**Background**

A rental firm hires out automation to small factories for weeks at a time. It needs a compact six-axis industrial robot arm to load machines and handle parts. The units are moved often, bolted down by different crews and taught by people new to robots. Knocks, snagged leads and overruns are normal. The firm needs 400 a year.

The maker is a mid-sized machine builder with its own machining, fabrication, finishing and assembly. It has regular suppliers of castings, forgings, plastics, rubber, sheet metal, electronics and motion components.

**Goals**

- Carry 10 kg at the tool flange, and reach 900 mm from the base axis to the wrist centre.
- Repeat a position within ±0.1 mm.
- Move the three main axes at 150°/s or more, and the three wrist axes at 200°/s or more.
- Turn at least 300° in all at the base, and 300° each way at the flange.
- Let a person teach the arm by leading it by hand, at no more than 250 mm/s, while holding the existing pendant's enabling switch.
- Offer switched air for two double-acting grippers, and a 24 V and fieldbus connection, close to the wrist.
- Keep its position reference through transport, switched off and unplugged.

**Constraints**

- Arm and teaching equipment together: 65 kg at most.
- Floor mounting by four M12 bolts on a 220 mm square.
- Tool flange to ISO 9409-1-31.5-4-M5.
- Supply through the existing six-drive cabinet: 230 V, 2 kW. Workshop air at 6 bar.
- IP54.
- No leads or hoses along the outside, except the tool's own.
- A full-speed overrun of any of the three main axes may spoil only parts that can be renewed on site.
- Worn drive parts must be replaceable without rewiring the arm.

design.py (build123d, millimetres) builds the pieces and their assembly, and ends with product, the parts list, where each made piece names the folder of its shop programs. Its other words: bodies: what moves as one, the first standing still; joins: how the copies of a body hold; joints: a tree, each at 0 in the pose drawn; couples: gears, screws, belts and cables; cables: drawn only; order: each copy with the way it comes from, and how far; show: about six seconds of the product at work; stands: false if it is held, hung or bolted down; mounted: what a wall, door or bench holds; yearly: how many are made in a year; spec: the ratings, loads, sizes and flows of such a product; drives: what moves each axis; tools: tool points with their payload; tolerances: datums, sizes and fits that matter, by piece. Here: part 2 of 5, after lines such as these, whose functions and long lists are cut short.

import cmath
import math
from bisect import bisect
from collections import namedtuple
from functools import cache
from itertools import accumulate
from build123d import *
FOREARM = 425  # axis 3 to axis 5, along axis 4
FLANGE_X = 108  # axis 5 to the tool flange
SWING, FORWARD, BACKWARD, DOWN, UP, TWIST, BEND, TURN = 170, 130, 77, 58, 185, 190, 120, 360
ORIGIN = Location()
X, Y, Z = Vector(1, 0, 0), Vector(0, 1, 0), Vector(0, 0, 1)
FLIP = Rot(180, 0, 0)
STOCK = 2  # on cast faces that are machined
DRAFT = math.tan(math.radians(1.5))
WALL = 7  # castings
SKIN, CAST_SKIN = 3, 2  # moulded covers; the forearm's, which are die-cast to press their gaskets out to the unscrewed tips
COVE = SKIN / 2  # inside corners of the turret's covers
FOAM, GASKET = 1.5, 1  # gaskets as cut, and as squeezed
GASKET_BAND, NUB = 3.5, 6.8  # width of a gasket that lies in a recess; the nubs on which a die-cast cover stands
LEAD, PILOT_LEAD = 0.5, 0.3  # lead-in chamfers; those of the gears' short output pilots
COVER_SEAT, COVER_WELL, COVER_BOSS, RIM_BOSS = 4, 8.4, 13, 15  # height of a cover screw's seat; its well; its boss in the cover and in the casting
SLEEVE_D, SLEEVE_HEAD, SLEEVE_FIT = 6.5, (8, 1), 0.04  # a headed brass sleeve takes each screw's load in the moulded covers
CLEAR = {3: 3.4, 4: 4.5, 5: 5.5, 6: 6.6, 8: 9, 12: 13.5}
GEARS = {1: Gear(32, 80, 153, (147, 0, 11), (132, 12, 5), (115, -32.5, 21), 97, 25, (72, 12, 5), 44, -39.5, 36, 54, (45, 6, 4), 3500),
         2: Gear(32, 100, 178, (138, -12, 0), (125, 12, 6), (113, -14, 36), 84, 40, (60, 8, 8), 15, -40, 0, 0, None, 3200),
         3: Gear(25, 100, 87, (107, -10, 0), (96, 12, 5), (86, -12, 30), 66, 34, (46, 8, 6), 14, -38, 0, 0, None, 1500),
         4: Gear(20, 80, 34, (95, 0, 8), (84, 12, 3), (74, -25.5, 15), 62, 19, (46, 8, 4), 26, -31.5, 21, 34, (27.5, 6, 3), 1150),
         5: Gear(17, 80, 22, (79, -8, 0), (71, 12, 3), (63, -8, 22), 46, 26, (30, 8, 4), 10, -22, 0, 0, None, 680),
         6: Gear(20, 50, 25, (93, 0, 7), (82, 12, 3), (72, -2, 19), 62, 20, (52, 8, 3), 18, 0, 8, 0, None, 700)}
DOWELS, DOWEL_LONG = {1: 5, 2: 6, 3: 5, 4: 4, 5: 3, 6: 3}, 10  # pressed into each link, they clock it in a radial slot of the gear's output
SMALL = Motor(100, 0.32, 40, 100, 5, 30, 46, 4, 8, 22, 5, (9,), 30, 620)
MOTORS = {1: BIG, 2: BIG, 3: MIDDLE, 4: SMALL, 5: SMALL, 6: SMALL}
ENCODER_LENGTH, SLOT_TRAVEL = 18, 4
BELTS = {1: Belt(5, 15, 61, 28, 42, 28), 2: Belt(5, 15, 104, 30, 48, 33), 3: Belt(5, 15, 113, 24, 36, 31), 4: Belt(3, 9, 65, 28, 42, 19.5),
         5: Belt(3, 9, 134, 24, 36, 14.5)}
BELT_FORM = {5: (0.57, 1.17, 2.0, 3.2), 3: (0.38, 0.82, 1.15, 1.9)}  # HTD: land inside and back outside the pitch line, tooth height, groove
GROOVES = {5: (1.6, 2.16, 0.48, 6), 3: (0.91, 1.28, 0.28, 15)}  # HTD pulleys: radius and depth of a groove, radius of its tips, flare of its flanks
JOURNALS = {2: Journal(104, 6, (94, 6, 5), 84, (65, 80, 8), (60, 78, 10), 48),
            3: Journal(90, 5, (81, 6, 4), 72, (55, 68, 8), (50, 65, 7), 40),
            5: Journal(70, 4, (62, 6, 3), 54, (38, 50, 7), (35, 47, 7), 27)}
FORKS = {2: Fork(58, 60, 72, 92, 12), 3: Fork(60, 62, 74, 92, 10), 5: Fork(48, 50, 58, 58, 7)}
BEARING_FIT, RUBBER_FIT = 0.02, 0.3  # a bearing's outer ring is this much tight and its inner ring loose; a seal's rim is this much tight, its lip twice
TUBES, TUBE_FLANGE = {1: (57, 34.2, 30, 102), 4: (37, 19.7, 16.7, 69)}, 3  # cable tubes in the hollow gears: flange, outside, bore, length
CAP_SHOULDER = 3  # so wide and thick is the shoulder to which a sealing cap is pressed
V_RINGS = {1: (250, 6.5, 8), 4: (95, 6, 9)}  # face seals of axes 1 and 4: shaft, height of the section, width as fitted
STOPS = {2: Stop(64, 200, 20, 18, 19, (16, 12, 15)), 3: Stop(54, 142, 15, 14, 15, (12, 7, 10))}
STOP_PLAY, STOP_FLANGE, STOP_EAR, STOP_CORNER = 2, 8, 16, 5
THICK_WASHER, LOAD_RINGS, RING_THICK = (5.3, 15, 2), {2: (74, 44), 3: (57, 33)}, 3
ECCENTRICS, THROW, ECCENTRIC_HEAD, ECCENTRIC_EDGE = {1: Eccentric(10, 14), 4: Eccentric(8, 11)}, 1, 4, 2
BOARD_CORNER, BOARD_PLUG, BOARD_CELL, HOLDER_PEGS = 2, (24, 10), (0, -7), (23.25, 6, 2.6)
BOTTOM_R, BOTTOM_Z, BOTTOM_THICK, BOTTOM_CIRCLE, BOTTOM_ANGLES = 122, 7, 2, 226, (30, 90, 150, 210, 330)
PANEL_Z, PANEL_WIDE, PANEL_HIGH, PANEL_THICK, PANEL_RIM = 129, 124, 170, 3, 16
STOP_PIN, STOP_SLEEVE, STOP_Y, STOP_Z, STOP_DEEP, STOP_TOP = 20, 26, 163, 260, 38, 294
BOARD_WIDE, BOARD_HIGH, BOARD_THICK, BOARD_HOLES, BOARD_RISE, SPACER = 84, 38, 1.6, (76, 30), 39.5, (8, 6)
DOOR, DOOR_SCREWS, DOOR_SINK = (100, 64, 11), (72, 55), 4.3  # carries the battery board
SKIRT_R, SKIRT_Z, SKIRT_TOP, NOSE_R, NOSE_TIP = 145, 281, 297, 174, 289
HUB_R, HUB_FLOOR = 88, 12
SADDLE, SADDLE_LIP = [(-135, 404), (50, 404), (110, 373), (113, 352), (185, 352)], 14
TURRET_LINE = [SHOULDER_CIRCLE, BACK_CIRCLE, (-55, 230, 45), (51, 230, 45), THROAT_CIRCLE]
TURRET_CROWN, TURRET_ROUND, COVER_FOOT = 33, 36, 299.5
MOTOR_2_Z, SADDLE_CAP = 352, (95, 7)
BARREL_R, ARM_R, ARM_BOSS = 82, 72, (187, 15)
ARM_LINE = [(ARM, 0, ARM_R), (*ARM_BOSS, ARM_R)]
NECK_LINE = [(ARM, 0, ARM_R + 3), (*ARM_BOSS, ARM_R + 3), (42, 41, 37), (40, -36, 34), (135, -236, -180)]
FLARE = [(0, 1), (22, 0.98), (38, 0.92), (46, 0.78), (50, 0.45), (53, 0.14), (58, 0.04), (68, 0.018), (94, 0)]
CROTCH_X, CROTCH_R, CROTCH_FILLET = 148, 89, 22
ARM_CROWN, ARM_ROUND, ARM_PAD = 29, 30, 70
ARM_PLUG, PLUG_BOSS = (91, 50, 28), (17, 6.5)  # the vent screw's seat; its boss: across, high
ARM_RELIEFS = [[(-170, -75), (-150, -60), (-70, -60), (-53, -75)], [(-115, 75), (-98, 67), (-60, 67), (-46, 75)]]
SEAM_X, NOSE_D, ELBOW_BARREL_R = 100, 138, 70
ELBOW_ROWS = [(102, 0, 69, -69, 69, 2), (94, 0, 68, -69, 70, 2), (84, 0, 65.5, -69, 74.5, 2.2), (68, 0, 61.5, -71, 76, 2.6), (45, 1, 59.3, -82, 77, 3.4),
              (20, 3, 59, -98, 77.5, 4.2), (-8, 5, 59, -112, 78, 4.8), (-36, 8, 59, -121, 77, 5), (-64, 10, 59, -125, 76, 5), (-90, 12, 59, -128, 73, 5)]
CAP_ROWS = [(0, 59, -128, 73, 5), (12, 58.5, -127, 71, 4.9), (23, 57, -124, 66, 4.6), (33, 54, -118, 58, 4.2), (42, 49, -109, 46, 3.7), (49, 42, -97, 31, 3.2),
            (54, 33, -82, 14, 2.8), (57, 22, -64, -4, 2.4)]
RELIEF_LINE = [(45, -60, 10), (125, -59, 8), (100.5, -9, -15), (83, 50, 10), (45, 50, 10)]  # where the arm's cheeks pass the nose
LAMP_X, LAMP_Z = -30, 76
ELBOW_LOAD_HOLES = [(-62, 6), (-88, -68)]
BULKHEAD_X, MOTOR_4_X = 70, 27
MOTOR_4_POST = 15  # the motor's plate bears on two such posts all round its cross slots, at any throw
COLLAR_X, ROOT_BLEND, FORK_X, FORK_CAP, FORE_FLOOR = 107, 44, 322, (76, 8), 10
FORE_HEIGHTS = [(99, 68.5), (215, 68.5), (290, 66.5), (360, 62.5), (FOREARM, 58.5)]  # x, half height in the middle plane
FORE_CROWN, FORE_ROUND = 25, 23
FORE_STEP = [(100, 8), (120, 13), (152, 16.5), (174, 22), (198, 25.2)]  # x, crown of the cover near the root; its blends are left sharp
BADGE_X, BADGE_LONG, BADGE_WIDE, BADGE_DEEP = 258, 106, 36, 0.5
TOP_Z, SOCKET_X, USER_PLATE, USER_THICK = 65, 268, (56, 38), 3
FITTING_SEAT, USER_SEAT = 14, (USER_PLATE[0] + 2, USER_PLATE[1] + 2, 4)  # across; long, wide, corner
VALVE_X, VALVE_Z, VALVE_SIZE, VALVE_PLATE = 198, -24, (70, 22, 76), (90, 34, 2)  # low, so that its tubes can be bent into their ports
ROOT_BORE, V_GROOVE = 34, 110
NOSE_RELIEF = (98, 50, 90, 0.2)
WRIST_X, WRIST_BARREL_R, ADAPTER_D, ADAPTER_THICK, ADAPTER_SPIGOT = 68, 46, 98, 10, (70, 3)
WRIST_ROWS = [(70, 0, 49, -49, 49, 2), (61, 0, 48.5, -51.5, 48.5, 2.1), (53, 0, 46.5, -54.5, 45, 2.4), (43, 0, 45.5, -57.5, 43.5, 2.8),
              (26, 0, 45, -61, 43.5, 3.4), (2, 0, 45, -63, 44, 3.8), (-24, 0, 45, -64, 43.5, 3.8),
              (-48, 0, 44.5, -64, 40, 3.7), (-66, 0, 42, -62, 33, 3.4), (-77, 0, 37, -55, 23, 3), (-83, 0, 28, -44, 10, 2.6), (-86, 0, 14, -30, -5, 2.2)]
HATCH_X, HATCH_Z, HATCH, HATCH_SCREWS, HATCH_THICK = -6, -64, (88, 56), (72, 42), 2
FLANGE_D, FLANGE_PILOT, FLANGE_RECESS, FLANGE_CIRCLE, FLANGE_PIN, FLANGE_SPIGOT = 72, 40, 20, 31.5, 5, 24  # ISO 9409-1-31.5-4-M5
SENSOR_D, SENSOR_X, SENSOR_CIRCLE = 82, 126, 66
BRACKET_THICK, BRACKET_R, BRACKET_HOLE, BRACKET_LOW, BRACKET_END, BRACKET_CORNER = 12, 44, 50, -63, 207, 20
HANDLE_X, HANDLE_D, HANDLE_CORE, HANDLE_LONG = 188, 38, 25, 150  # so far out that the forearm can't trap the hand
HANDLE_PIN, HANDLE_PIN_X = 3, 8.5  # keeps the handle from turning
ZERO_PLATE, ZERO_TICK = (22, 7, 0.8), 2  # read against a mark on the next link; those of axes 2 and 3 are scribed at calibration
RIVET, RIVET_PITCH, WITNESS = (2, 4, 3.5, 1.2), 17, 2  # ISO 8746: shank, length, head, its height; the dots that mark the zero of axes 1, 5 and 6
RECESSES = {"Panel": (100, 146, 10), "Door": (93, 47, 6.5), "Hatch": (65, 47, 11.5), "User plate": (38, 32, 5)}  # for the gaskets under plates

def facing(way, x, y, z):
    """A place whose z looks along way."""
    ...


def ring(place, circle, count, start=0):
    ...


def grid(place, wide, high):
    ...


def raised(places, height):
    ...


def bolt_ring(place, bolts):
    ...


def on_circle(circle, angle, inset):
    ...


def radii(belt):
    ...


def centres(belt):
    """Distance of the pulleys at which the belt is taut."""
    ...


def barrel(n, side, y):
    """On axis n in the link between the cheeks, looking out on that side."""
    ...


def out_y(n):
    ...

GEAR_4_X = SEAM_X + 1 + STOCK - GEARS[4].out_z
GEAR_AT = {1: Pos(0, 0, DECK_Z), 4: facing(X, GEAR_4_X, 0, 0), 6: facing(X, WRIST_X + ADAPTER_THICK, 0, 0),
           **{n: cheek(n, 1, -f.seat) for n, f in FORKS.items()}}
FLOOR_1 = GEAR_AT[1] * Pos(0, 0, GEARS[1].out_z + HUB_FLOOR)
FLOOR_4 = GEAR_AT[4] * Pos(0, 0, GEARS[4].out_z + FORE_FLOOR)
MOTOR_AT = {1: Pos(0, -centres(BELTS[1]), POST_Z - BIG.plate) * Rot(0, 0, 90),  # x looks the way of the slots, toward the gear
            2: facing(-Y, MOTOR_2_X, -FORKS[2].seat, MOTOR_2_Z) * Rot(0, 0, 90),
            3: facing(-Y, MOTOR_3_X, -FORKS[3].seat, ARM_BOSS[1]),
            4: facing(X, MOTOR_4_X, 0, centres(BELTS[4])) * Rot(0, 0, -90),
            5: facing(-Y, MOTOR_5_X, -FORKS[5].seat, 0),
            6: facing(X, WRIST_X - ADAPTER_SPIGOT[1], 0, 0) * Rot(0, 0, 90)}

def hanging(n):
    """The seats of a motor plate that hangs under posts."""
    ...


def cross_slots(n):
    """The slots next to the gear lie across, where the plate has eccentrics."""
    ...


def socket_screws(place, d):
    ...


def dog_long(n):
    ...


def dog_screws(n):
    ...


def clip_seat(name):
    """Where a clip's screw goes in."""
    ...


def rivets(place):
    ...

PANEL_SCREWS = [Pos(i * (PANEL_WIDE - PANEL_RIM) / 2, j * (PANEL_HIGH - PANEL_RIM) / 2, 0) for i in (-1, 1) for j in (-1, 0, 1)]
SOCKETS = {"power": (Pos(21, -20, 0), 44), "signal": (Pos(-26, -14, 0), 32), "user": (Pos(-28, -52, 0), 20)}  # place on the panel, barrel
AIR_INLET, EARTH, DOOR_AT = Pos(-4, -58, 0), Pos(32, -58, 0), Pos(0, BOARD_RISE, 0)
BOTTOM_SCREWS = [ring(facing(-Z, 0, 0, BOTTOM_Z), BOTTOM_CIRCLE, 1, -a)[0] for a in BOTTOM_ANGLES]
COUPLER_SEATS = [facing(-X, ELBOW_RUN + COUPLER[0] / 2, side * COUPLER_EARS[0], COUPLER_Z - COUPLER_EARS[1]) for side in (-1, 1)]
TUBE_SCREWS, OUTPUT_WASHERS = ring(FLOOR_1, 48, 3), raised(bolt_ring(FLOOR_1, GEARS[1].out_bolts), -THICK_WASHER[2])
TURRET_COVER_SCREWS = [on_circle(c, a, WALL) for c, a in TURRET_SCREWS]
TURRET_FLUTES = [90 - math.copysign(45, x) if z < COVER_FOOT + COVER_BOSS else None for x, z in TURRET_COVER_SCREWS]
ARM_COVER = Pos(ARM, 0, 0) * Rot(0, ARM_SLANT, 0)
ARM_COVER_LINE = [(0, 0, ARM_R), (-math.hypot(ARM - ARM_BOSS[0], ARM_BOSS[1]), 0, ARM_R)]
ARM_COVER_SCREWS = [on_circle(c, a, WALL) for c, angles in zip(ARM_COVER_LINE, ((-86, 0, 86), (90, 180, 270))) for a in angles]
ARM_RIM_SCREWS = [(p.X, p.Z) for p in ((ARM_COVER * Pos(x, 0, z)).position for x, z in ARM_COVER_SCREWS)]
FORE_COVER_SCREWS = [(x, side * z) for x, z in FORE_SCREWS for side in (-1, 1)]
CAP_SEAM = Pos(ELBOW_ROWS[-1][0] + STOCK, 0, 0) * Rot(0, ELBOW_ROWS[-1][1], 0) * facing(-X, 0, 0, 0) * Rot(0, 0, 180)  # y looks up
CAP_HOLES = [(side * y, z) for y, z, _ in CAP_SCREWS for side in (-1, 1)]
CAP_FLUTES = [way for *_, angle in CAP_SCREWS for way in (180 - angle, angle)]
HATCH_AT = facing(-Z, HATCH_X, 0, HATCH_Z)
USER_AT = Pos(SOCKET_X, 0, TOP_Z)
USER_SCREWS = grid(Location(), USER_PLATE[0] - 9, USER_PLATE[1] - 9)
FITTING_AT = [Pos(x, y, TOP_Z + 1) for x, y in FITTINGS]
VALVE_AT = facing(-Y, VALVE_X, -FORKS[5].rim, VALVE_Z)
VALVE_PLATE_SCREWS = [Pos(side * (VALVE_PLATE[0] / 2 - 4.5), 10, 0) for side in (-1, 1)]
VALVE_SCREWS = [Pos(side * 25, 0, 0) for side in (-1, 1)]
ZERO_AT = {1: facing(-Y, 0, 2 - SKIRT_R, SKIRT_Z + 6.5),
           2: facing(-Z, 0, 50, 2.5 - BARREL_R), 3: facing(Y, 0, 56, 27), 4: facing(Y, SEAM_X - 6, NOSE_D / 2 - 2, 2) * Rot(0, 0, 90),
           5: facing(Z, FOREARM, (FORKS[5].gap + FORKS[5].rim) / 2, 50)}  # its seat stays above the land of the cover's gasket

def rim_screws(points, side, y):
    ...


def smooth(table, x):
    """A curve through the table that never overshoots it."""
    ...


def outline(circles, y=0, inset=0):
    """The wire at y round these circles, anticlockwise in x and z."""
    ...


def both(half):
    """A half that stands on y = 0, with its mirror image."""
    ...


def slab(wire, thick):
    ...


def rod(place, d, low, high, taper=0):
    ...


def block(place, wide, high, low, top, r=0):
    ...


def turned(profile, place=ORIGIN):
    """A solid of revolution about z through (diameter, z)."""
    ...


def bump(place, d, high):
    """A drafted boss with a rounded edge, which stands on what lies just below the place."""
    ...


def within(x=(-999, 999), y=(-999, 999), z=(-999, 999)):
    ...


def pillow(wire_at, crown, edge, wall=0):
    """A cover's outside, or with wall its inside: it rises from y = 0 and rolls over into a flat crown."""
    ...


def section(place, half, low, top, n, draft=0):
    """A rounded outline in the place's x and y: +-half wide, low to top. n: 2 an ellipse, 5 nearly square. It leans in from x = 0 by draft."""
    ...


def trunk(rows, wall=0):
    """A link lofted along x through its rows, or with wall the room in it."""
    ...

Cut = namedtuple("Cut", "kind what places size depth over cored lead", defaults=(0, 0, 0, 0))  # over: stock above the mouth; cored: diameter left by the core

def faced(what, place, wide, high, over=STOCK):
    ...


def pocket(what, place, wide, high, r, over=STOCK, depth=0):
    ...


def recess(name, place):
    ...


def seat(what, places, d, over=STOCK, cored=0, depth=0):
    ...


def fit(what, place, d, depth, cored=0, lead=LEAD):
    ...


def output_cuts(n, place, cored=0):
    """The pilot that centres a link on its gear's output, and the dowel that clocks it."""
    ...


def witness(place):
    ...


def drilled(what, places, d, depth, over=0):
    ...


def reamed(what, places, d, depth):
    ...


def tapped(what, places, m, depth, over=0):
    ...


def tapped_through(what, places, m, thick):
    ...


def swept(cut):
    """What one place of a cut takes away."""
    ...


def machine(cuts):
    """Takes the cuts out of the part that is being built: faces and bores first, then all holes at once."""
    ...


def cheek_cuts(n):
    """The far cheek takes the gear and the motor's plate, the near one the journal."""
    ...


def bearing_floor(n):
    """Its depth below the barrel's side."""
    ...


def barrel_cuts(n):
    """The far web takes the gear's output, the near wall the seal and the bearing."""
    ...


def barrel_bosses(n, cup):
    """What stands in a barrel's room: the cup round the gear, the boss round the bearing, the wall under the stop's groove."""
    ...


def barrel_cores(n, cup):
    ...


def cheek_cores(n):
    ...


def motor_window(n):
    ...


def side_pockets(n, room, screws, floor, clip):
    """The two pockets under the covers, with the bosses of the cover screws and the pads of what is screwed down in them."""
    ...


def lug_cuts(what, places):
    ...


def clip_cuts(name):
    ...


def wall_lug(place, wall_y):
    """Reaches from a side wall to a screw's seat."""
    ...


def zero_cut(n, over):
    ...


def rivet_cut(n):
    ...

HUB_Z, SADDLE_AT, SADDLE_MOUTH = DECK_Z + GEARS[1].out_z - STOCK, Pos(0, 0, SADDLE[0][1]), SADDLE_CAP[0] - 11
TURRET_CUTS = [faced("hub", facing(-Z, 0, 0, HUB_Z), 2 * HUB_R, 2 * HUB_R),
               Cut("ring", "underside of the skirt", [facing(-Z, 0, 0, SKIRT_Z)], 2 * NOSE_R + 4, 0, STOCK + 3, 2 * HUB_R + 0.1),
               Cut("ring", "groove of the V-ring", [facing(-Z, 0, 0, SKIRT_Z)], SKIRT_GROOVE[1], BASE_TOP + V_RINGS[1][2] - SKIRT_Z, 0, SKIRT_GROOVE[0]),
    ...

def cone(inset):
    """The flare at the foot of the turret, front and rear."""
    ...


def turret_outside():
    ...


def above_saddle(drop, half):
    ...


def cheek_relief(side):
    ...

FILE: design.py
@cache
def turret_cores():
    f, floor = FORKS[2], FLOOR_1.position.Z + STOCK
    with BuildPart() as slot:
        add(above_saddle(0, f.gap))
        fillet([e for e in slot.edges() if e.center().Z < SADDLE[0][1] + 1 and abs(e.center().Y) > 1], 8)
        add([cheek_relief(side) for side in (-1, 1)])
    with BuildPart() as room:
        add(slab(outline(TURRET_LINE, -f.gap - 2, WALL - 1), 2 * f.gap + 4) & within(z=(SKIRT_TOP - 7, 999)))
        add([above_saddle(WALL, 99), rod(SADDLE_AT, SADDLE_CAP[0] + 10, -WALL - CAP_SHOULDER, 0)], mode=Mode.SUBTRACT)
        add(cone(11) & within(y=(-f.gap, f.gap)))
        add(turned([(0, HUB_Z - STOCK - 1), (28, HUB_Z - STOCK - 1), (28, floor), (2 * HUB_R - 34, floor), (2 * HUB_R - 14, SKIRT_TOP - 6),
                    (0, SKIRT_TOP - 6)]))
        add(rod(SADDLE_AT, SADDLE_MOUTH, -WALL - CAP_SHOULDER - 1, 1))
        add(side_pockets(2, slab(outline(TURRET_LINE, f.seat - 3, WALL), 26) & within(z=(COVER_FOOT + 6, 999)), TURRET_COVER_SCREWS, f.seat - 3, "Turret"))
        add([*cheek_cores(2), motor_window(2), block(facing(Y, 18, f.gap, 348), 140, 72, -3, 12, 14)])
    return [slot.part, room.part]


def make_turret():
    with BuildPart() as turret:
        add(turret_outside())
        for core in turret_cores():
            add(core, mode=Mode.SUBTRACT)
        machine(TURRET_CUTS)
    return turret.part


# ================================================================ upper arm
ARM_GATE = facing(-X, 1 - BARREL_R, 0, 0)
ARM_CUTS = [*(faced("rim", facing(Y * side, 295, side * FORKS[3].rim, 8), 380, 180) for side in (-1, 1)),
            *(tapped("cover", rim_screws(ARM_RIM_SCREWS, side, FORKS[3].rim), 4, 9) for side in (-1, 1)),
            *barrel_cuts(2), *cheek_cuts(3), *clip_cuts("Upper arm"), zero_cut(2, 2), rivet_cut(2), faced("stub of the runner", ARM_GATE, 90, 40),
            seat("seat of the vent screw", [facing(Y, *ARM_PLUG)], 10, 7), tapped("vent screw", [facing(Y, *ARM_PLUG)], 4, 12)]


def arm_body(wall):
    """Neck and fork: from the middle plane outward the neck's outline draws in to that of the covers."""
    centre, neck, rim = complex(*ARM_BOSS), outline(NECK_LINE, 0, wall), outline(ARM_LINE, 0, wall)
    points = lambda wire, count: [complex(p.X, p.Z) - centre for p in wire.positions([k / count for k in range(count)])]
    polar = sorted((cmath.phase(p) + lap * 2 * math.pi, abs(p)) for p in points(rim, 720) for lap in (-1, 0, 1))

    def rim_radius(p):
        (a, r), (b, s) = polar[(k := bisect(polar, (cmath.phase(p), 0))) - 1], polar[k]
        return r + (s - r) * (cmath.phase(p) - a) / (b - a)

    pairs = [(p, p / abs(p) * rim_radius(p)) for p in points(neck, 56)]
    run = [0, *accumulate(math.hypot(b[0] - a[0], 60 * (b[1] - a[1])) for a, b in zip(FLARE, FLARE[1:]))]
    ys, lefts = (list(zip(run, column)) for column in zip(*FLARE))
    levels = [(smooth(ys, s) * (1 - wall / 54), smooth(lefts, s)) for k in range(25) for s in [run[-1] * k / 24]]

    def wire(y, left):
        between = lambda p, q: q + (p - q) * (1 - y / levels[-1][0] + (left - 1 + y / levels[-1][0]) * min(abs(p - q) / 25, 1))
        return Wire([Edge.make_spline([Vector((c := centre + between(p, q)).real, y, c.imag) for p, q in pairs], periodic=True,
                                      parameters=list(range(len(pairs) + 1)))])

    return both(Solid.make_loft([wire(*level) for level in levels[::3 if wall else 1]], ruled=wall > 0))


def drum(n, r):
    """A joint's barrel, drafted and with rounded edges."""
    half = FORKS[n].side
    edge = 2 * (r - half * DRAFT)
    with BuildPart() as part:
        add(turned([(0, -half), (edge, -half), (2 * r, 0), (edge, half), (0, half)], barrel(n, 1, 0)))
        fillet([e for e in part.edges().filter_by(GeomType.CIRCLE) if abs(e.arc_center.Y) > 1], 2)
    return part.part


@cache
def arm_outside():
    with BuildPart() as arm:
        add(arm_body(0))
        add(drum(2, BARREL_R))
        add(bump(facing(Y, *ARM_PLUG), *PLUG_BOSS))
    return arm.part


def crotch(wall):
    """The gap of the fork, turned about the motor's housing."""
    half, r = FORKS[3].gap + wall, CROTCH_R - wall
    with BuildPart() as gap:
        with BuildSketch(Plane.XY) as profile:
            with Locations((r, 0)):
                Rectangle(270, 2 * half, align=(Align.MIN, Align.CENTER))
            fillet(profile.vertices().group_by(Axis.X)[0], CROTCH_FILLET + wall)
        revolve(axis=Axis.Y)
        add(within(x=(5, 999)), mode=Mode.INTERSECT)
    return gap.part.moved(Pos(CROTCH_X, 0, ARM_BOSS[1]))


def arm_relief(wall, line):
    half, out = FORKS[3].gap + wall, math.copysign(1, line[0][1])
    wedge = lambda x, z: Wire.make_polygon([(x, side * (half + step), z + out * step) for side, step in ((-1, -2), (1, -2), (1, 18), (-1, 18))])
    return Solid.make_loft([wedge(x, z) for x, z in line], ruled=True).moved(ARM_COVER)


@cache
def arm_cores():
    f = FORKS[3]
    with BuildPart() as room:
        add(arm_body(WALL) & within(x=(50, 300), y=(-f.gap - 1, f.gap + 1)))
        add([crotch(WALL), within(x=(CROTCH_X + CROTCH_R, 999))], mode=Mode.SUBTRACT)
        add(rod(barrel(2, 1, 0), 2 * (BARREL_R - WALL - 1), -30, FORKS[2].side - 10))
        add(barrel_bosses(2, 2 * BARREL_R - 2), mode=Mode.SUBTRACT)
        add(side_pockets(3, slab(outline(ARM_LINE, ARM_PAD, WALL), 25).cut(arm_relief(WALL + 1, ARM_RELIEFS[0])), ARM_RIM_SCREWS, ARM_PAD, "Upper arm"))
        add([*cheek_cores(3), motor_window(3), block(facing(Y, 176, f.gap, ARM_BOSS[1] - 3), 96, 66, -22, 10, 24)])
        add(barrel_cores(2, 2 * (BARREL_R - WALL - 2))[1])
    return [crotch(0).fuse(*(arm_relief(0, line) for line in ARM_RELIEFS)), room.part, barrel_cores(2, 2 * (BARREL_R - WALL - 2))[0]]


def make_upper_arm():
    with BuildPart() as arm:
        add(arm_outside())
        for core in arm_cores():
            add(core, mode=Mode.SUBTRACT)
        machine(ARM_CUTS)
    return arm.part


# ================================================================ elbow
LAMP_AT = Pos(LAMP_X, 0, LAMP_Z)
LOAD_HOLES = [facing(Y * side, x, side * 59, z) for x, z in ELBOW_LOAD_HOLES for side in (-1, 1)]
CAP_PLACES = [CAP_SEAM * Pos(x, y, 0) for x, y in CAP_HOLES]
NOSE = facing(X, SEAM_X, 0, 0)
ELBOW_CUTS = [faced("nose", NOSE, NOSE_D + 10, NOSE_D + 10), seat("gear seat", [NOSE], GEARS[4].flange[0] + 3, 0, GEARS[4].body[0] - 6, SEAM_X - GEAR_4_X),
              fit("gear bore", GEAR_AT[4], GEARS[4].body[0], GEAR_4_X - BULKHEAD_X + 1, GEARS[4].body[0] - 6),
              tapped("gear flange", bolt_ring(GEAR_AT[4], GEARS[4].bolts), 3, 10),
              *barrel_cuts(3), seat("posts", hanging(4), MOTOR_4_POST + 2), tapped("motor plate", hanging(4), 4, 9), *lug_cuts("connector", COUPLER_SEATS),
              rivet_cut(3), rivet_cut(4),
              faced("seam of the cap", CAP_SEAM * Pos(0, -28, 0), 140, 220), tapped("cap", CAP_PLACES, 4, 9),
              seat("lamp seat", [LAMP_AT], 27), tapped_through("lamp", [LAMP_AT], 16, 7), *(tapped("load holes", LOAD_HOLES[k::2], 6, 8, 1) for k in (0, 1))]


@cache
def elbow_outside():
    with BuildPart() as elbow:
        add(trunk(ELBOW_ROWS))
        add(drum(3, ELBOW_BARREL_R))
        relief = Solid.make_loft([outline(RELIEF_LINE, FORKS[3].side + 0.5), outline(RELIEF_LINE, NOSE_D / 2 + 1, -4)], ruled=True)
        add([relief, relief.mirror(Plane.XZ), *(swept(zero_cut(n, 3)).moved(ZERO_AT[n]) for n in (3, 4))], mode=Mode.SUBTRACT)
    return elbow.part


@cache
def elbow_cores():
    rows, cup = [*ELBOW_ROWS[:-1], (ELBOW_ROWS[-1][0] - 1, *ELBOW_ROWS[-1][1:])], GEARS[3].body[0] + 10
    with BuildPart() as room:
        add(trunk(rows, WALL - 1) & within(x=(-999, BULKHEAD_X)))
        add(rod(barrel(3, 1, 0), 2 * (ELBOW_BARREL_R - WALL), -45, 45))
        add([*barrel_bosses(3, cup + 2 * WALL), *(wall_lug(p, side * FORKS[3].side) for p, side in zip(COUPLER_SEATS, (-1, 1))),
             block(ZERO_AT[3], 30, 18, -7, 5, 4)], mode=Mode.SUBTRACT)
        add([*(rod(p, MOTOR_4_POST, -BULKHEAD_X, STOCK) for p in hanging(4)), *(rod(p, 13, -16, 9) for p in CAP_PLACES),
             *(rod(p, 14, -13, 0) for p in LOAD_HOLES)], mode=Mode.SUBTRACT)
        add([turned([(0, -35), (GEARS[4].body[0] - 6, -35), (GEARS[4].body[0] - 6, -14), (GEARS[4].flange[0] - 3, -14), (GEARS[4].flange[0] - 3, STOCK + 1),
                     (0, STOCK + 1)], NOSE), barrel_cores(3, cup)[1]])
    return [room.part, barrel_cores(3, cup)[0]]


def make_elbow():
    with BuildPart() as elbow:
        add(elbow_outside())
        for core in elbow_cores():
            add(core, mode=Mode.SUBTRACT)
        machine(ELBOW_CUTS)
    return elbow.part


# ================================================================ forearm
ROOT, FORK_AT, FORK_MOUTH = facing(-X, SEAM_X + 1, 0, 0), facing(X, FORK_X, 0, 0), FORK_CAP[0] - 2 * CAP_SHOULDER
TUBE_4_SEAT = ROOT * Pos(0, 0, -STOCK)
FORE_CUTS = [faced("root", ROOT, NOSE_D + 10, NOSE_D + 10), *output_cuts(4, ROOT),
             Cut("ring", "groove of the V-ring", [ROOT], V_GROOVE, V_RINGS[4][2] - 1, 0, V_RINGS[4][0]),
             seat("cable way", [ROOT], ROOT_BORE, 0, 0, FORE_FLOOR + 2 * STOCK + 1),
             seat("seat of the cable tube", [TUBE_4_SEAT], TUBES[4][0] + 0.1, 0, ROOT_BORE, TUBE_FLANGE),
             drilled("output screws", raised([p * FLIP for p in bolt_ring(FLOOR_4, GEARS[4].out_bolts)], FORE_FLOOR), CLEAR[4], FORE_FLOOR + STOCK + 1),
             fit("bore of the sealing cap", FORK_AT, *FORK_CAP, FORK_MOUTH),
             Cut("back", "seat of the output screws", [FLOOR_4], 55, 0, STOCK, ROOT_BORE),
             pocket("zero mark", facing(Y, (SEAM_X + 1 + COLLAR_X) / 2, NOSE_D / 2 + 0.5, ZERO_AT[4].position.Z), 9, 1.2, 0.5, 0, 0.6),
             *(faced("side", facing(Y * side, COLLAR_X + 0.5 + 195, side * FORKS[5].rim, 0) * Rot(0, 0, 90), 140, 390) for side in (-1, 1)),
             *(tapped("cover", rim_screws(FORE_COVER_SCREWS, side, FORKS[5].rim), 4, 9) for side in (-1, 1)),
             *cheek_cuts(5), tapped("harness clip", [clip_seat("Forearm")], 5, 9.5),
             tapped("valve plate", [VALVE_AT * p for p in VALVE_PLATE_SCREWS], 3, 9),
             pocket("seat of the user plate", USER_AT, *USER_SEAT, 3), seat("user socket", [USER_AT], 22, 0, 0, 9),
             tapped("user plate", [USER_AT * p for p in USER_SCREWS], 3, 9),
             recess("User plate", USER_AT), zero_cut(5, 6), rivet_cut(5),
             Cut("sink", "seats of the air fittings", FITTING_AT, FITTING_SEAT, 0, 3), tapped("air fittings", FITTING_AT, 6, 10)]


def fore_height(x, y):
    """Half the forearm's height: round at the root, squarish further on."""
    square = smooth(FORE_HEIGHTS, x) - DRAFT * y - 7 * (max(y - 26, 0) / 32) ** 2.2
    return square + (math.sqrt(FORE_HEIGHTS[0][1] ** 2 - y * y) - square) * smooth([(0, 1), (COLLAR_X, 1), (COLLAR_X + ROOT_BLEND, 0), (999, 0)], x)


def fore_wire(y, level, inset=0, start=SEAM_X):
    """The forearm's outline at level, laid at y."""
    xs = [start + (FOREARM - 14 - start) * (k / 22) ** 1.5 for k in range(23)]
    slope = lambda x: (fore_height(x + 1, level) - fore_height(x - 1, level)) / 2
    top = [(x, fore_height(x, level) - inset * math.hypot(1, min(slope(x), 0.3))) for x in xs]
    tip = [on_circle((FOREARM, 0, fore_height(FOREARM, level)), a, inset) for a in range(80, -81, -16)]
    points = [Vector(x, y, z) for x, z in [*top, *tip, *((x, -z) for x, z in top[::-1])]]
    steps = [b - a for a, b in zip(xs, xs[1:])]
    return Wire([Edge.make_spline(points, parameters=[0, *accumulate([*steps, 21, *[12] * 10, 21, *steps[::-1]])]), Edge.make_line(points[-1], points[0])])


@cache
def forearm_outside():
    with BuildPart() as forearm:
        add(both(Solid.make_loft([fore_wire(y, y) for y in (0, 10, 20, 29, 37, 44, 50, 55, FORKS[5].rim + STOCK)])))
        add(rod(ROOT, NOSE_D + 1, SEAM_X + 1 - COLLAR_X, STOCK))
    return forearm.part


def fork_gap(wall):
    half, x = FORKS[5].gap + wall, FORK_X - wall
    return slab(Wire.make_polygon([(x - 24, -half, -80), (x, -half, -47), (x, -half, 47), (x - 24, -half, 80), (510, -half, 80), (510, -half, -80)]), 2 * half)


def nose_relief(way):
    d, start, end, slope = NOSE_RELIEF
    return rod(Pos(FOREARM, 0, 0) * Rot(0, way * BEND, 0) * facing(X, 0, 0, 0), d, start, end, -slope)


@cache
def forearm_cores():
    f = FORKS[5]
    with BuildPart() as gap:
        add(fork_gap(0))
        fillet([e for e in gap.edges() if e.center().X < FORK_X + 1 and abs(e.center().Y) > 1], 5)
        add([nose_relief(way) for way in (-1, 1)])
    with BuildPart() as room:
        add(both(Solid.make_loft([fore_wire(y, y + 2, WALL - 1, FLOOR_4.position.X + STOCK) for y in (0, 10, 20, 29, 37, 44, f.gap)])))
        add([fork_gap(8), block(Pos(230, 0, TOP_Z), 142, 42, -7, 9, 8), rod(FORK_AT, FORK_CAP[0] + 10, -FORK_CAP[1] - CAP_SHOULDER, 0)], mode=Mode.SUBTRACT)
        add([rod(p, 12, -13, 0) for side in (-1, 1) for p in rim_screws(FORE_COVER_SCREWS, side, f.rim)], mode=Mode.SUBTRACT)
        add([rod(FORK_AT, FORK_MOUTH, -12, 1), motor_window(5), block(VALVE_AT, VALVE_SIZE[0] + 3, VALVE_SIZE[1] + 4, -12, STOCK + 1, 3),
             block(facing(Y, 220, f.rim, 0), 150, 80, -12, STOCK + 1, 16)])
    return [gap.part, room.part, *cheek_cores(5)]


def make_forearm():
    with BuildPart() as forearm:
        add(forearm_outside())
        for core in forearm_cores():
            add(core, mode=Mode.SUBTRACT)
        machine(FORE_CUTS)
    return forearm.part


# ================================================================ wrist
WRIST_NOSE = facing(X, WRIST_X, 0, 0)
HATCH_WINDOW, WRIST_MARK_Y = (HATCH_SCREWS[0] - 14, HATCH_SCREWS[1] - 2), FORKS[5].side - 6
WRIST_CUTS = [faced("nose", WRIST_NOSE, ADAPTER_D + 10, ADAPTER_D + 10),
              fit("bore of the motor adapter", WRIST_NOSE, ADAPTER_SPIGOT[0], 13, ADAPTER_SPIGOT[0] - 6),
              tapped("gear flange", bolt_ring(WRIST_NOSE, GEARS[6].bolts), 3, 13), *barrel_cuts(5), faced("hatch", HATCH_AT, HATCH[0] + 20, HATCH[1] + 20),
              recess("Hatch", HATCH_AT), tapped("hatch", grid(HATCH_AT, *HATCH_SCREWS), 3, 7), *clip_cuts("Wrist"),
              witness(facing(Z, 0, WRIST_MARK_Y, WRIST_BARREL_R - WRIST_MARK_Y * DRAFT))]


@cache
def wrist_outside():
    with BuildPart() as wrist:
        add(trunk(WRIST_ROWS))
        add(drum(5, WRIST_BARREL_R))
        add(block(HATCH_AT, HATCH[0] + 2, HATCH[1] + 2, -16, STOCK, 9))
    return wrist.part


@cache
def wrist_cores():
    cup = GEARS[5].body[0] + 6
    with BuildPart() as room:
        add(trunk(WRIST_ROWS[:-2], WALL - 1.5) & within(x=(WRIST_ROWS[-3][0] + 1, WRIST_X - 12)))
        add([*barrel_bosses(5, cup + 11), *(rod(p, 10, -12, 0) for p in grid(HATCH_AT, *HATCH_SCREWS)), wall_lug(clip_seat("Wrist"), 4 - out_y(5))],
            mode=Mode.SUBTRACT)
        add([rod(WRIST_NOSE, ADAPTER_SPIGOT[0] - 6, -14, STOCK + 1), block(HATCH_AT, *HATCH_WINDOW, -16, STOCK + 1, 8), barrel_cores(5, cup)[1]])
    return [room.part, barrel_cores(5, cup)[0]]


def make_wrist():
    with BuildPart() as wrist:
        add(wrist_outside())
        for core in wrist_cores():
            add(core, mode=Mode.SUBTRACT)
        machine(WRIST_CUTS)
    return wrist.part


# ================================================================ covers
# Each stands on y = 0. Its shapes are the outside with the screws' wells, and the room with their bosses
def flute(place, d, low):
    """A drafted well that is open toward the place's x."""
    def wire(z):
        r = d / 2 + (z - low) * DRAFT
        return Wire([Edge.make_three_point_arc((0, r, z), (-r, 0, z), (0, -r, z)),
                     *Wire.make_polygon([(0, -r, z), (20, -r, z), (20, r, z), (0, r, z)], close=False).edges()])

    return Solid.make_loft([wire(low), wire(60)], ruled=True).moved(place)


def cover_shapes(outside, room, screws, ways, sleeved=True):
    """A screw that stands too near the edge for a closed well has the way in which its flute opens. A die-cast cover stands on nubs, not on sleeves."""
    places, seat_z = rim_screws(screws, 1, 0), COVER_SEAT - SLEEVE_HEAD[1] * sleeved
    wells = lambda d, low: [rod(p, d, low, 60, -DRAFT) if way is None else flute(p * Rot(0, 0, way), d, low) for p, way in zip(places, ways)]
    if sleeved:
        holes = [rod(p, SLEEVE_D - SLEEVE_FIT, -2, seat_z + 1) for p in places]
    else:
        outside, holes = outside.fuse(*(rod(p, NUB, -GASKET, 0) for p in places)), [rod(p, CLEAR[4], -2, seat_z + 1, -DRAFT / 2) for p in places]
    return outside.cut(*wells(COVER_WELL, seat_z)).cut(*holes), room.cut(*wells(COVER_BOSS, -1))


def over_slope(z, slope):
    return slab(Wire.make_polygon([(-400, -5, z), (400, -5, z), (400, -5, 700), (-400, -5, 700)]), 80).moved(Pos(0, 0, z) * Rot(slope, 0, 0) * Pos(0, 0, -z))


def coved(room):
    """A cover's room with the corners rounded in which its walls and bosses meet."""
    def crease(edge):
        a, b = (face.normal_at(edge @ 0.5) for face in room.faces() if edge in face.edges())
        return a.get_angle(b) > 30

    return room.fillet(COVE, [e for e in room.edges() if (e @ 0.5).Y > 0.01 and crease(e)])


@cache
def turret_cover_shapes(side=1):
    line = lambda y, inset: outline(TURRET_LINE, y, inset)
    outside, room = cover_shapes(*(pillow(line, TURRET_CROWN, TURRET_ROUND, wall) & over_slope(COVER_FOOT + wall, 1.5) for wall in (0, SKIN)),
                                 TURRET_COVER_SCREWS, TURRET_FLUTES)
    shapes = outside, coved(room.solid())
    return shapes if side > 0 else [s.mirror(Plane.XZ) for s in shapes]


@cache
def arm_cover_shapes():
    return cover_shapes(*(pillow(lambda y, inset: outline(ARM_COVER_LINE, y, inset), ARM_CROWN, ARM_ROUND, wall) for wall in (0, SKIN)), ARM_COVER_SCREWS,
                        [None] * len(ARM_COVER_SCREWS))


@cache
def forearm_cover_shapes():
    def shape(wall):
        body = pillow(lambda y, inset: fore_wire(y, FORKS[5].rim, inset + 0.3, COLLAR_X + 1.5 + wall + y * DRAFT), FORE_CROWN, FORE_ROUND, wall)
        step = [Vector(x + wall / 3, y - wall, -90) for x, y in FORE_STEP]
        corners = [step[-1], Vector(step[-1].X, 50, -90), Vector(step[0].X, 50, -90), step[0]]
        return body.cut(Solid.extrude(Face(Wire([Edge.make_spline(step), *(Edge.make_line(a, b) for a, b in zip(corners, corners[1:]))])), Z * 180))

    badge = block(facing(Y, BADGE_X, FORE_CROWN, 0), BADGE_LONG, BADGE_WIDE, -BADGE_DEEP, 1, BADGE_WIDE / 2 - 1)
    return cover_shapes(shape(0).cut(badge), shape(CAST_SKIN), FORE_COVER_SCREWS, [math.copysign(90, -z) for _, z in FORE_COVER_SCREWS], False)


CAP_UP = Rot(-90, 0, 0)  # from the seam's frame to the cap's, where it stands on y = 0


@cache
def elbow_cap_shapes():
    shape = lambda wall: Solid.make_loft([section(CAP_UP * Pos(0, 0, h * (1 - wall / CAP_ROWS[-1][0])), half - wall - h * DRAFT, low + wall + h * DRAFT,
                                                  top - wall, n, DRAFT) for h, half, low, top, n in CAP_ROWS])
    return cover_shapes(shape(0), shape(SKIN), [(x, -y) for x, y in CAP_HOLES], CAP_FLUTES)


def make_cover(shapes):
    outside, room = shapes
    with BuildPart() as cover:
        add(outside)
        add(room, mode=Mode.SUBTRACT)
    return cover.part


def make_near_turret_cover():
    return make_cover(turret_cover_shapes(1))


def make_far_turret_cover():
    return make_cover(turret_cover_shapes(-1))


@cache
def make_arm_cover():
    return make_cover(arm_cover_shapes())


@cache
def make_forearm_cover():
    return make_cover(forearm_cover_shapes())


def make_elbow_cap():
    return make_cover(elbow_cap_shapes())


# ================================================================ gaskets, cut from closed-cell foam; each stands on y = 0
def make_gasket(outside, inside, screws):
    places = rim_screws(screws, 1, 0)
    with BuildPart() as gasket:
        add(outside)
        add(inside.cut(*(rod(p, NUB + 7, -1, 2) for p in places)), mode=Mode.SUBTRACT)
        add([rod(p, NUB + 0.2, -1, 2) for p in places], mode=Mode.SUBTRACT)
    return gasket.part


@cache
def make_turret_gasket():
    return make_gasket(*(slab(outline(TURRET_LINE, 0, inset), FOAM) & within(z=(COVER_FOOT + inset - 0.3, 999)) for inset in (0.3, WALL)), TURRET_COVER_SCREWS)


@cache
def make_arm_gasket():
    return make_gasket(*(slab(outline(ARM_COVER_LINE, 0, inset), FOAM) for inset in (0.3, WALL)), ARM_COVER_SCREWS)


@cache
def make_forearm_gasket():
    return make_gasket(*(slab(fore_wire(0, FORKS[5].rim, inset, COLLAR_X + 1 + inset), FOAM) for inset in (0, WALL - 1)), FORE_COVER_SCREWS)

def make_cap_gasket():
    _, half, low, top, n = CAP_ROWS[0]
    return make_gasket(*(slab(section(CAP_UP, half - inset, low + inset, top - inset, n, DRAFT), FOAM) for inset in (0.3, WALL - 1)),
                       [(x, -y) for x, y in CAP_HOLES])


def make_plate_gasket(name):
    """Lies in its recess, under a plate that is screwed down metal to metal."""
    wide, high, r = RECESSES[name]
    with BuildPart() as gasket:
        with BuildSketch(Plane.XZ):
            RectangleRounded(wide - 0.4, high - 0.4, r)
            offset(amount=-GASKET_BAND, mode=Mode.SUBTRACT)
        extrude(amount=FOAM, dir=Y)
    return gasket.part


# ================================================================ turned pieces
SLIP = 0.03  # a pilot is this much under its bore


def journal_steps(n):
    """Depths below the flange: end of the pilot, end of the cone that leads the seal's lip on, far side of the bearing."""
    f, j = FORKS[n], JOURNALS[n]
    seal = f.seat - f.side + j.seal[2]
    return f.seat - f.gap, seal + LEAD, f.seat - f.side + bearing_floor(n)


def journal_cuts(n):
    j = JOURNALS[n]
    return [drilled("flange screws", bolt_ring(Pos(0, 0, j.thick), j.bolts), CLEAR[j.bolts[2]], j.thick + 1)]


def journal_profile(n):
    """The bearing floats on it: the gear's crossed rollers locate the link."""
    j, (pilot, shoulder, bearing) = JOURNALS[n], journal_steps(n)
    d, ds, db, end = j.pilot - SLIP, j.seal[0], j.bearing[0] - BEARING_FIT, bearing + 2
    return [(j.bore + 4, j.thick), (j.flange, j.thick), (j.flange, 0), (d, 0), (d, LEAD - pilot), (d - 2 * LEAD, -pilot), (ds, -pilot), (ds, 2 - shoulder),
            (ds - 1.5, -shoulder),
            (db, -shoulder), (db, 1.5 - end), (db - 1.5, -end), (j.bore + 2, -end), (j.bore, 1 - end), (j.bore, j.thick - 2)]


def turned_piece(profile, cuts):
    with BuildPart() as piece:
        with BuildSketch(Plane.XZ):
            Polygon(*((d / 2, z) for d, z in profile), align=None)
        revolve(axis=Axis.Z)
        machine(cuts)
    return piece.part


def make_journal(n):
    return turned_piece(journal_profile(n), journal_cuts(n))


def tube_cuts(n):
    """Tube 1 is screwed to the turret; tube 4 is shut in between the forearm and its gear."""
    return [drilled("screws", raised([FLOOR_1.inverse() * p for p in TUBE_SCREWS], TUBE_FLANGE), CLEAR[3], TUBE_FLANGE + 1)] * (n == 1)


def tube_profile(n):
    flange, outside, bore, length = TUBES[n]
    return [(bore + 3, TUBE_FLANGE), (flange, TUBE_FLANGE), (flange, 0), (outside, 0), (outside, LEAD - length), (outside - 2 * LEAD, -length), (bore, -length),
            (bore, TUBE_FLANGE - 1.5)]


def make_cable_tube(n):
    return turned_piece(tube_profile(n), tube_cuts(n))


def pulley_d(belt, teeth):
    """Diameter over the teeth."""
    return round(teeth * belt.pitch / math.pi - 2 * BELT_FORM[belt.pitch][0], 2)


@cache
def pulley_sketch(belt, teeth):
    """The HTD form: round grooves whose flanks flare out to rounded tips."""
    rim, (r, deep, tip, flare) = pulley_d(belt, teeth) / 2, GROOVES[belt.pitch]
    sin, cos = math.sin(math.radians(flare)), math.cos(math.radians(flare))
    root, mouth = (-r * sin, r * cos), (deep * cos - r * sin, r * cos + deep * sin)
    with BuildSketch() as groove:
        with BuildLine():
            ThreePointArc(root, (-r, 0), (root[0], -root[1]))
            Polyline((root[0], -root[1]), (mouth[0], -mouth[1]), mouth, root)
        make_face()
    with BuildSketch() as pulley:
        Circle(rim)
        with PolarLocations(rim - deep + r, teeth):
            add(groove.sketch, mode=Mode.SUBTRACT)
        fillet([v for v in pulley.vertices() if math.hypot(v.X, v.Y) > rim - 0.01], tip)
    return pulley.sketch


def belt_place(n):
    """The motor's pulley at the origin, the gear's along x."""
    place = MOTOR_AT[n] * Pos(0, 0, BELTS[n].plane)
    gear = (place.inverse() * GEAR_AT[n]).position
    return place * Rot(0, 0, math.degrees(math.atan2(gear.Y, gear.X)))


def belt_runs(belt):
    (r1, r2), span = radii(belt), centres(belt)
    a = math.asin((r1 - r2) / span)
    return r1, r2, span, a, span * math.cos(a)


def pulley_places(n):
    """Motor's and gear's pulley, turned so that their grooves take the belt's teeth."""
    belt = BELTS[n]
    r1, r2, span, a, run = belt_runs(belt)
    turns = [math.degrees(math.pi / 2 - a + t) for t in (belt.pitch / 2 / r1, (run - belt.pitch / 2) / r2)]
    return belt_place(n) * Rot(0, 0, turns[0]), belt_place(n) * Pos(span, 0, 0) * Rot(0, 0, turns[1])


def hollow_pulley_steps(n):
    """From the belt's middle plane: the free end, the screws' seat, the seat on the gear's input, the end of the pilot."""
    seat_z = round((pulley_places(n)[1].inverse() * GEAR_AT[n] * Pos(0, 0, GEARS[n].shaft_z)).position.Z, 2)
    return -BELTS[n].width / 2 - 1.5, seat_z - GEARS[n].in_bolts[2] - 1, seat_z, seat_z + 2


def hollow_pulley_cuts(n):
    g, (_, web, seat_z, _) = GEARS[n], hollow_pulley_steps(n)
    return [drilled("screws", bolt_ring(Pos(0, 0, seat_z), g.in_bolts), CLEAR[g.in_bolts[2]], seat_z - web + 1)]


def hollow_pulley_profile(n):
    g, (low, web, seat_z, top), outside = GEARS[n], hollow_pulley_steps(n), pulley_d(BELTS[n], BELTS[n].large) + 1
    return [(g.in_end, low), (outside, low), (outside, top), (g.in_end + 0.6, top), (g.in_end, top - 0.3), (g.in_end, seat_z), (g.bore, seat_z), (g.bore, web),
            (g.in_end, web)]


def make_hollow_pulley(n):
    (low, _, _, top), teeth = hollow_pulley_steps(n), pulley_sketch(BELTS[n], BELTS[n].large)
    with BuildPart() as pulley:
        extrude(teeth.moved(Pos(0, 0, low)), amount=top - low, dir=Z)
        add(turned(hollow_pulley_profile(n)), mode=Mode.INTERSECT)
        machine(hollow_pulley_cuts(n))
    return pulley.part


# The wrist is earthed from motor 6 through the adapter: its seats for motor and wrist, and the wrist's nose face, are masked and stay bare
ADAPTER_BACK = -ADAPTER_THICK - ADAPTER_SPIGOT[1]
ADAPTER_RECESS, O_RING, O_GROOVE = 2.1, (62, 1.5), (61.6, 66, 3.15)  # groove: inside, outside, floor
NOSE_O_RING, NOSE_GROOVE = (72, 1.5), (71.6, 76, 1.05)  # seals the adapter on the wrist; groove: inside, outside, depth
# Gear 6 is open to its grease: a shaft seal runs on the hub of its wave generator, and an O-ring on the flange's spigot closes its output
HUB_SEAL, HUB_START, SPIGOT_LONG, SPIGOT_O_RING, SPIGOT_GROOVE = (GEARS[6].shaft, 32, 7), -8, 5, (21, 1.5), (21.7, -3.6, -1.4)  # groove: floor, from, to
HUB_SEAL_Z = -ADAPTER_RECESS - HUB_SEAL[2]
ADAPTER_PROFILE = [(SMALL.pilot, ADAPTER_BACK), (ADAPTER_SPIGOT[0] - SLIP - 2 * LEAD, ADAPTER_BACK), (ADAPTER_SPIGOT[0] - SLIP, ADAPTER_BACK + LEAD),
                   (ADAPTER_SPIGOT[0] - SLIP, -ADAPTER_THICK), (ADAPTER_D, -ADAPTER_THICK),
                   (ADAPTER_D, -LEAD), (ADAPTER_D - 2 * LEAD, 0), (GEARS[6].body[0] + 2 * LEAD, 0), (GEARS[6].body[0], -LEAD),
                   (GEARS[6].body[0], -ADAPTER_RECESS), (HUB_SEAL[1] + 2 * LEAD, -ADAPTER_RECESS), (HUB_SEAL[1], -ADAPTER_RECESS - LEAD),
                   (HUB_SEAL[1], HUB_SEAL_Z), (SMALL.pilot, HUB_SEAL_Z)]
ADAPTER_CUTS = [Cut("ring", "groove of the O-ring", [Pos(0, 0, -ADAPTER_RECESS)], O_GROOVE[1], O_GROOVE[2] - ADAPTER_RECESS, 0, O_GROOVE[0]),
                drilled("gear screws", bolt_ring(ORIGIN, GEARS[6].bolts), CLEAR[3], ADAPTER_THICK + 1),
                tapped("motor", ring(Pos(0, 0, ADAPTER_BACK) * FLIP, SMALL.circle, 4, 45), SMALL.screw, 6.5),
                Cut("ring", "groove of the wrist's O-ring", [Pos(0, 0, -ADAPTER_THICK) * FLIP], NOSE_GROOVE[1], NOSE_GROOVE[2], 0, NOSE_GROOVE[0]),
                witness(facing(X, ADAPTER_D / 2, 0, -ADAPTER_THICK / 2))]


def make_motor_adapter():
    return turned_piece(ADAPTER_PROFILE, ADAPTER_CUTS)


FLANGE_AT = GEAR_AT[6] * Pos(0, 0, GEARS[6].out_z)
FLANGE_HIGH = FLANGE_X - FLANGE_AT.position.X
FLANGE_DISC, FLANGE_SINK, FLANGE_DEEP = FLANGE_HIGH - 2.5, 3.4, 5
FLANGE_SCREWS = bolt_ring(Pos(0, 0, FLANGE_DISC - FLANGE_SINK), GEARS[6].out_bolts)
FLANGE_HOLES, FLANGE_PIN_AT = ring(Pos(0, 0, FLANGE_HIGH), FLANGE_CIRCLE, 4, 45), Pos(0, FLANGE_CIRCLE / 2, FLANGE_HIGH)
FLANGE_CUTS = [Cut("sink", "seats of the screws", FLANGE_SCREWS, 6.5, 0, FLANGE_SINK), drilled("screws", FLANGE_SCREWS, CLEAR[3], FLANGE_DISC),
               tapped_through("tool", FLANGE_HOLES, 5, FLANGE_HIGH), reamed("pin", [FLANGE_PIN_AT], FLANGE_PIN, 5.5),
               reamed("dowel", [Pos(GEARS[6].out_bolts[0] / 2, 0, FLANGE_DISC)], DOWELS[6], FLANGE_DISC + 2),
               witness(facing(X, FLANGE_D / 2, 0, FLANGE_DISC / 2))]
SPIGOT_D = FLANGE_SPIGOT - SLIP
FLANGE_PROFILE = [(0, -SPIGOT_LONG), (SPIGOT_D - 2 * LEAD, -SPIGOT_LONG), (SPIGOT_D, LEAD - SPIGOT_LONG), (SPIGOT_D, SPIGOT_GROOVE[1]), SPIGOT_GROOVE[:2],
                  SPIGOT_GROOVE[::2], (SPIGOT_D, SPIGOT_GROOVE[2]), (SPIGOT_D, 0), (FLANGE_D, 0),
                  (FLANGE_D, FLANGE_DISC - LEAD), (FLANGE_D - 2 * LEAD, FLANGE_DISC),
                  (FLANGE_PILOT - 0.02, FLANGE_DISC), (FLANGE_PILOT - 0.02, FLANGE_HIGH - LEAD), (FLANGE_PILOT - 2 * LEAD, FLANGE_HIGH),
                  (FLANGE_RECESS + 2 * LEAD, FLANGE_HIGH), (FLANGE_RECESS, FLANGE_HIGH - LEAD),
                  (FLANGE_RECESS, FLANGE_HIGH - FLANGE_DEEP), (0, FLANGE_HIGH - FLANGE_DEEP)]


def make_tool_flange():
    return turned_piece(FLANGE_PROFILE, FLANGE_CUTS)


HANDLE_END = 6 - HANDLE_LONG
HANDLE_PROFILE = [(0, 0), (HANDLE_CORE - 2, 0), (HANDLE_CORE, -1), (HANDLE_CORE, HANDLE_END + 1), (HANDLE_CORE - 2, HANDLE_END), (0, HANDLE_END)]
HANDLE_CUTS = [tapped("bracket", [ORIGIN], 6, 13), Cut("blind", "pin", [Pos(HANDLE_PIN_X, 0, 0)], HANDLE_PIN + 0.1, 6)]


def make_handle():
    return turned_piece(HANDLE_PROFILE, HANDLE_CUTS)


STOP_PIN_D, STOP_PIN_TOP = STOP_PIN - 0.05, STOP_TOP - STOP_Z
STOP_PIN_PROFILE = [(0, -STOP_DEEP), (STOP_PIN_D - 2, -STOP_DEEP), (STOP_PIN_D, 1 - STOP_DEEP), (STOP_PIN_D, STOP_PIN_TOP - 1), (STOP_PIN_D - 2, STOP_PIN_TOP),
                    (0, STOP_PIN_TOP)]


def make_stop_pin():
    return turned_piece(STOP_PIN_PROFILE, [])


def eccentric_profile(n):
    """z = 0 is the underside of its hexagon."""
    (spigot, flats), low = ECCENTRICS[n], 1 - MOTORS[n].plate
    return [(0, low), (spigot - 0.6, low), (spigot, low + 0.3), (spigot, 0), (1.2 * flats, 0), (1.2 * flats, ECCENTRIC_HEAD), (0, ECCENTRIC_HEAD)]


def eccentric_cuts(n):
    return [drilled("screw", [Pos(0, THROW, ECCENTRIC_HEAD)], MOTORS[n].screw + 0.2, ECCENTRIC_HEAD + MOTORS[n].plate)]


@cache
def make_eccentric(n):
    with BuildPart() as bush:
        add(turned(eccentric_profile(n)))
        with BuildSketch():
            RegularPolygon(ECCENTRICS[n].flats / 2, 6, major_radius=False)
        extrude(amount=20, both=True, mode=Mode.INTERSECT)
        machine(eccentric_cuts(n))
    return bush.part


# ================================================================ plates, cut by laser
def plate(wide, high, r, thick, holes=(), cuts=(), window=None):
    """holes: (place, diameter); window: place, width, height."""
    with BuildPart() as part:
        with BuildSketch():
            RectangleRounded(wide, high, r)
            for place, d in holes:
                with Locations(place):
                    Circle(d / 2, mode=Mode.SUBTRACT)
            if window:
                with Locations(window[0]):
                    RectangleRounded(*window[1:], 3, mode=Mode.SUBTRACT)
        extrude(amount=thick)
        machine(cuts)
    return part.part


def motor_plate_cuts(m):
    top = Pos(0, 0, m.plate)
    return [fit("motor pilot", top, m.pilot, m.plate + 1, m.pilot - 1, 0), tapped_through("motor", ring(top, m.circle, 4, 45), m.screw, m.plate)]


def motor_plate_sketch(n):
    m, cross = MOTORS[n], cross_slots(n)
    long, wide, corner = m.frame / 2 + 2, m.slot_y + 1.5 * m.screw + ECCENTRIC_EDGE * bool(cross), 0.2 * m.frame
    with BuildSketch() as sketch:
        Polygon(*((i * x, j * y) for i, j, order in ((1, 1, 1), (-1, 1, -1), (-1, -1, 1), (1, -1, -1))
                  for x, y in [(long, wide - corner), (long - corner * (i < 0 or len(m.slot_x) > 1) - (i > 0 and len(m.slot_x) == 1) * 2, wide)][::order]),
                align=None)
        fillet(sketch.vertices(), 3)
        for spot in ((x, side * m.slot_y) for x in m.slot_x for side in (-1, 1)):
            with Locations(spot):
                if spot in cross:
                    SlotCenterToCenter(2 * THROW, ECCENTRICS[n].spigot + 0.2, rotation=90, mode=Mode.SUBTRACT)
                else:
                    SlotOverall(CLEAR[m.screw] + SLOT_TRAVEL, CLEAR[m.screw], mode=Mode.SUBTRACT)
    return sketch.sketch


def make_motor_plate(n):
    sketch = motor_plate_sketch(n)
    with BuildPart() as part:
        extrude(sketch, amount=MOTORS[n].plate)
        machine(motor_plate_cuts(MOTORS[n]))
    return part.part


def make_load_ring(n):
    (outside, bore), bolts = LOAD_RINGS[n], GEARS[n].out_bolts
    with BuildPart() as part:
        with BuildSketch():
            Circle(outside / 2)
            Circle(bore / 2, mode=Mode.SUBTRACT)
            with Locations(*bolt_ring(ORIGIN, bolts)):
                Circle(CLEAR[bolts[2]] / 2, mode=Mode.SUBTRACT)
        extrude(amount=RING_THICK)
    return part.part


def make_bottom_plate():
    with BuildPart() as part:
        with BuildSketch():
            Circle(BOTTOM_R - 1)
            with Locations(*((p.position.X, p.position.Y) for p in BOTTOM_SCREWS)):
                Circle(CLEAR[4] / 2 + 0.25, mode=Mode.SUBTRACT)
        extrude(amount=BOTTOM_THICK)
    return part.part


PANEL_TOP = Pos(0, 0, PANEL_THICK)
PANEL_CUTS = [tapped_through("sockets and door", [PANEL_TOP * p for place, d in SOCKETS.values()
                                                  for p in socket_screws(place, d)] + grid(PANEL_TOP * DOOR_AT, *DOOR_SCREWS), 3, PANEL_THICK),
              tapped_through("air inlet", [PANEL_TOP * AIR_INLET], 6, PANEL_THICK), tapped_through("earth", [PANEL_TOP * EARTH], 4, PANEL_THICK)]
USER_CUTS = [tapped_through("socket", socket_screws(Pos(0, 0, USER_THICK), SOCKETS["user"][1]), 3, USER_THICK)]


def make_connector_panel(cuts=PANEL_CUTS):
    return plate(PANEL_WIDE, PANEL_HIGH, 6, PANEL_THICK, [*((p, CLEAR[4]) for p in PANEL_SCREWS), *((p, d + 0.5) for p, d in SOCKETS.values())], cuts,
                 (DOOR_AT, BOARD_WIDE + 2, BOARD_HIGH + 2))


def make_user_plate(cuts=USER_CUTS):
    return plate(*USER_PLATE, 4, USER_THICK, [*((p, CLEAR[3]) for p in USER_SCREWS), (ORIGIN, SOCKETS["user"][1] + 0.5)], cuts)


def make_wrist_cover():
    return plate(*HATCH, 8, HATCH_THICK, [(p, CLEAR[3]) for p in grid(ORIGIN, *HATCH_SCREWS)])


def make_valve_plate():
    return plate(*VALVE_PLATE[:2], 3, VALVE_PLATE[2], [(p, CLEAR[3]) for p in VALVE_PLATE_SCREWS + VALVE_SCREWS])


def make_battery_board():
    x, y, d = HOLDER_PEGS
    return plate(BOARD_WIDE, BOARD_HIGH, BOARD_CORNER, BOARD_THICK,
                 [*((p, 3.2) for p in grid(ORIGIN, *BOARD_HOLES)), *((Pos(*BOARD_CELL) * Pos(side * x, -side * y), d) for side in (-1, 1))])


ZERO_TICKS = [(k * ZERO_TICK, 5 if k == 0 else 3) for k in range(-3, 4)]  # place, length


@cache
def make_zero_plate():
    blank = plate(*ZERO_PLATE[:2], 1, ZERO_PLATE[2], [(p, RIVET[0] + 0.2) for p in rivets(ORIGIN)])
    with BuildPart() as part:
        add(blank)
        with Locations(*((x, 0, ZERO_PLATE[2]) for x, _ in ZERO_TICKS)):
            Box(0.2, 3, 0.6, mode=Mode.SUBTRACT)
        with Locations((0, 0, ZERO_PLATE[2])):
            Box(0.2, ZERO_TICKS[3][1], 0.6, mode=Mode.SUBTRACT)
    return part.part


def dog_reach(n):
    """Depths below its flange: the inside of the cheek, the end of the tongue."""
    f = FORKS[n]
    return f.seat - f.gap, f.seat - f.side + STOPS[n].deep - 1


def dog_key(n):
    with BuildSketch() as key:
        RectangleRounded(STOPS[n].wide, dog_long(n), STOP_CORNER)
    return key.sketch


@cache
def make_stop_buffer(n):
    """Stands on y = 0, the side of the dog's tongue."""
    (long, wide, thick), nose = STOPS[n].buffer, STOPS[n].wide / 2 + STOP_PLAY
    with BuildPart() as buffer:
        with BuildSketch():
            Rectangle(wide, long, align=(Align.CENTER, Align.MIN))
            with Locations((0, long - nose)):
                Circle(nose, mode=Mode.INTERSECT)
        extrude(amount=thick)
    return buffer.part


# ================================================================ milled pieces
def dog_holes(n):
    return [drilled("screws", [p * FLIP for p in dog_screws(n)], CLEAR[6], STOP_FLANGE + 1)]


def make_stop_dog(n):
    s, key, (cheek_side, end) = STOPS[n], dog_key(n), dog_reach(n)
    with BuildPart() as dog:
        with BuildSketch():
            RectangleRounded(s.wide + 2, dog_long(n) + 2 * STOP_EAR, s.wide / 2)
        extrude(amount=STOP_FLANGE)
        extrude(key, amount=-cheek_side)
        with BuildSketch(Plane.XY.offset(-cheek_side)):
            Rectangle(s.wide, s.tongue)
        extrude(amount=cheek_side - end)
        machine(dog_holes(n))
    return dog.part


DOOR_HOLES, SPACER_AT = grid(Pos(0, 0, DOOR[2] - DOOR_SINK), *DOOR_SCREWS), Pos(0, 0, GASKET) * FLIP
DOOR_CUTS = [Cut("sink", "seats of the screws", DOOR_HOLES, 6, 0, DOOR_SINK), drilled("screws", DOOR_HOLES, CLEAR[3], DOOR[2] - DOOR_SINK + 1),
             recess("Door", FLIP), tapped("board", grid(SPACER_AT, *BOARD_HOLES), 3, SPACER[1] + 1)]


def make_battery_door():
    return plate(*DOOR[:2], 6, DOOR[2], cuts=DOOR_CUTS)


BRACKET_FACE = facing(X, SENSOR_X + BRACKET_THICK, 0, 0)
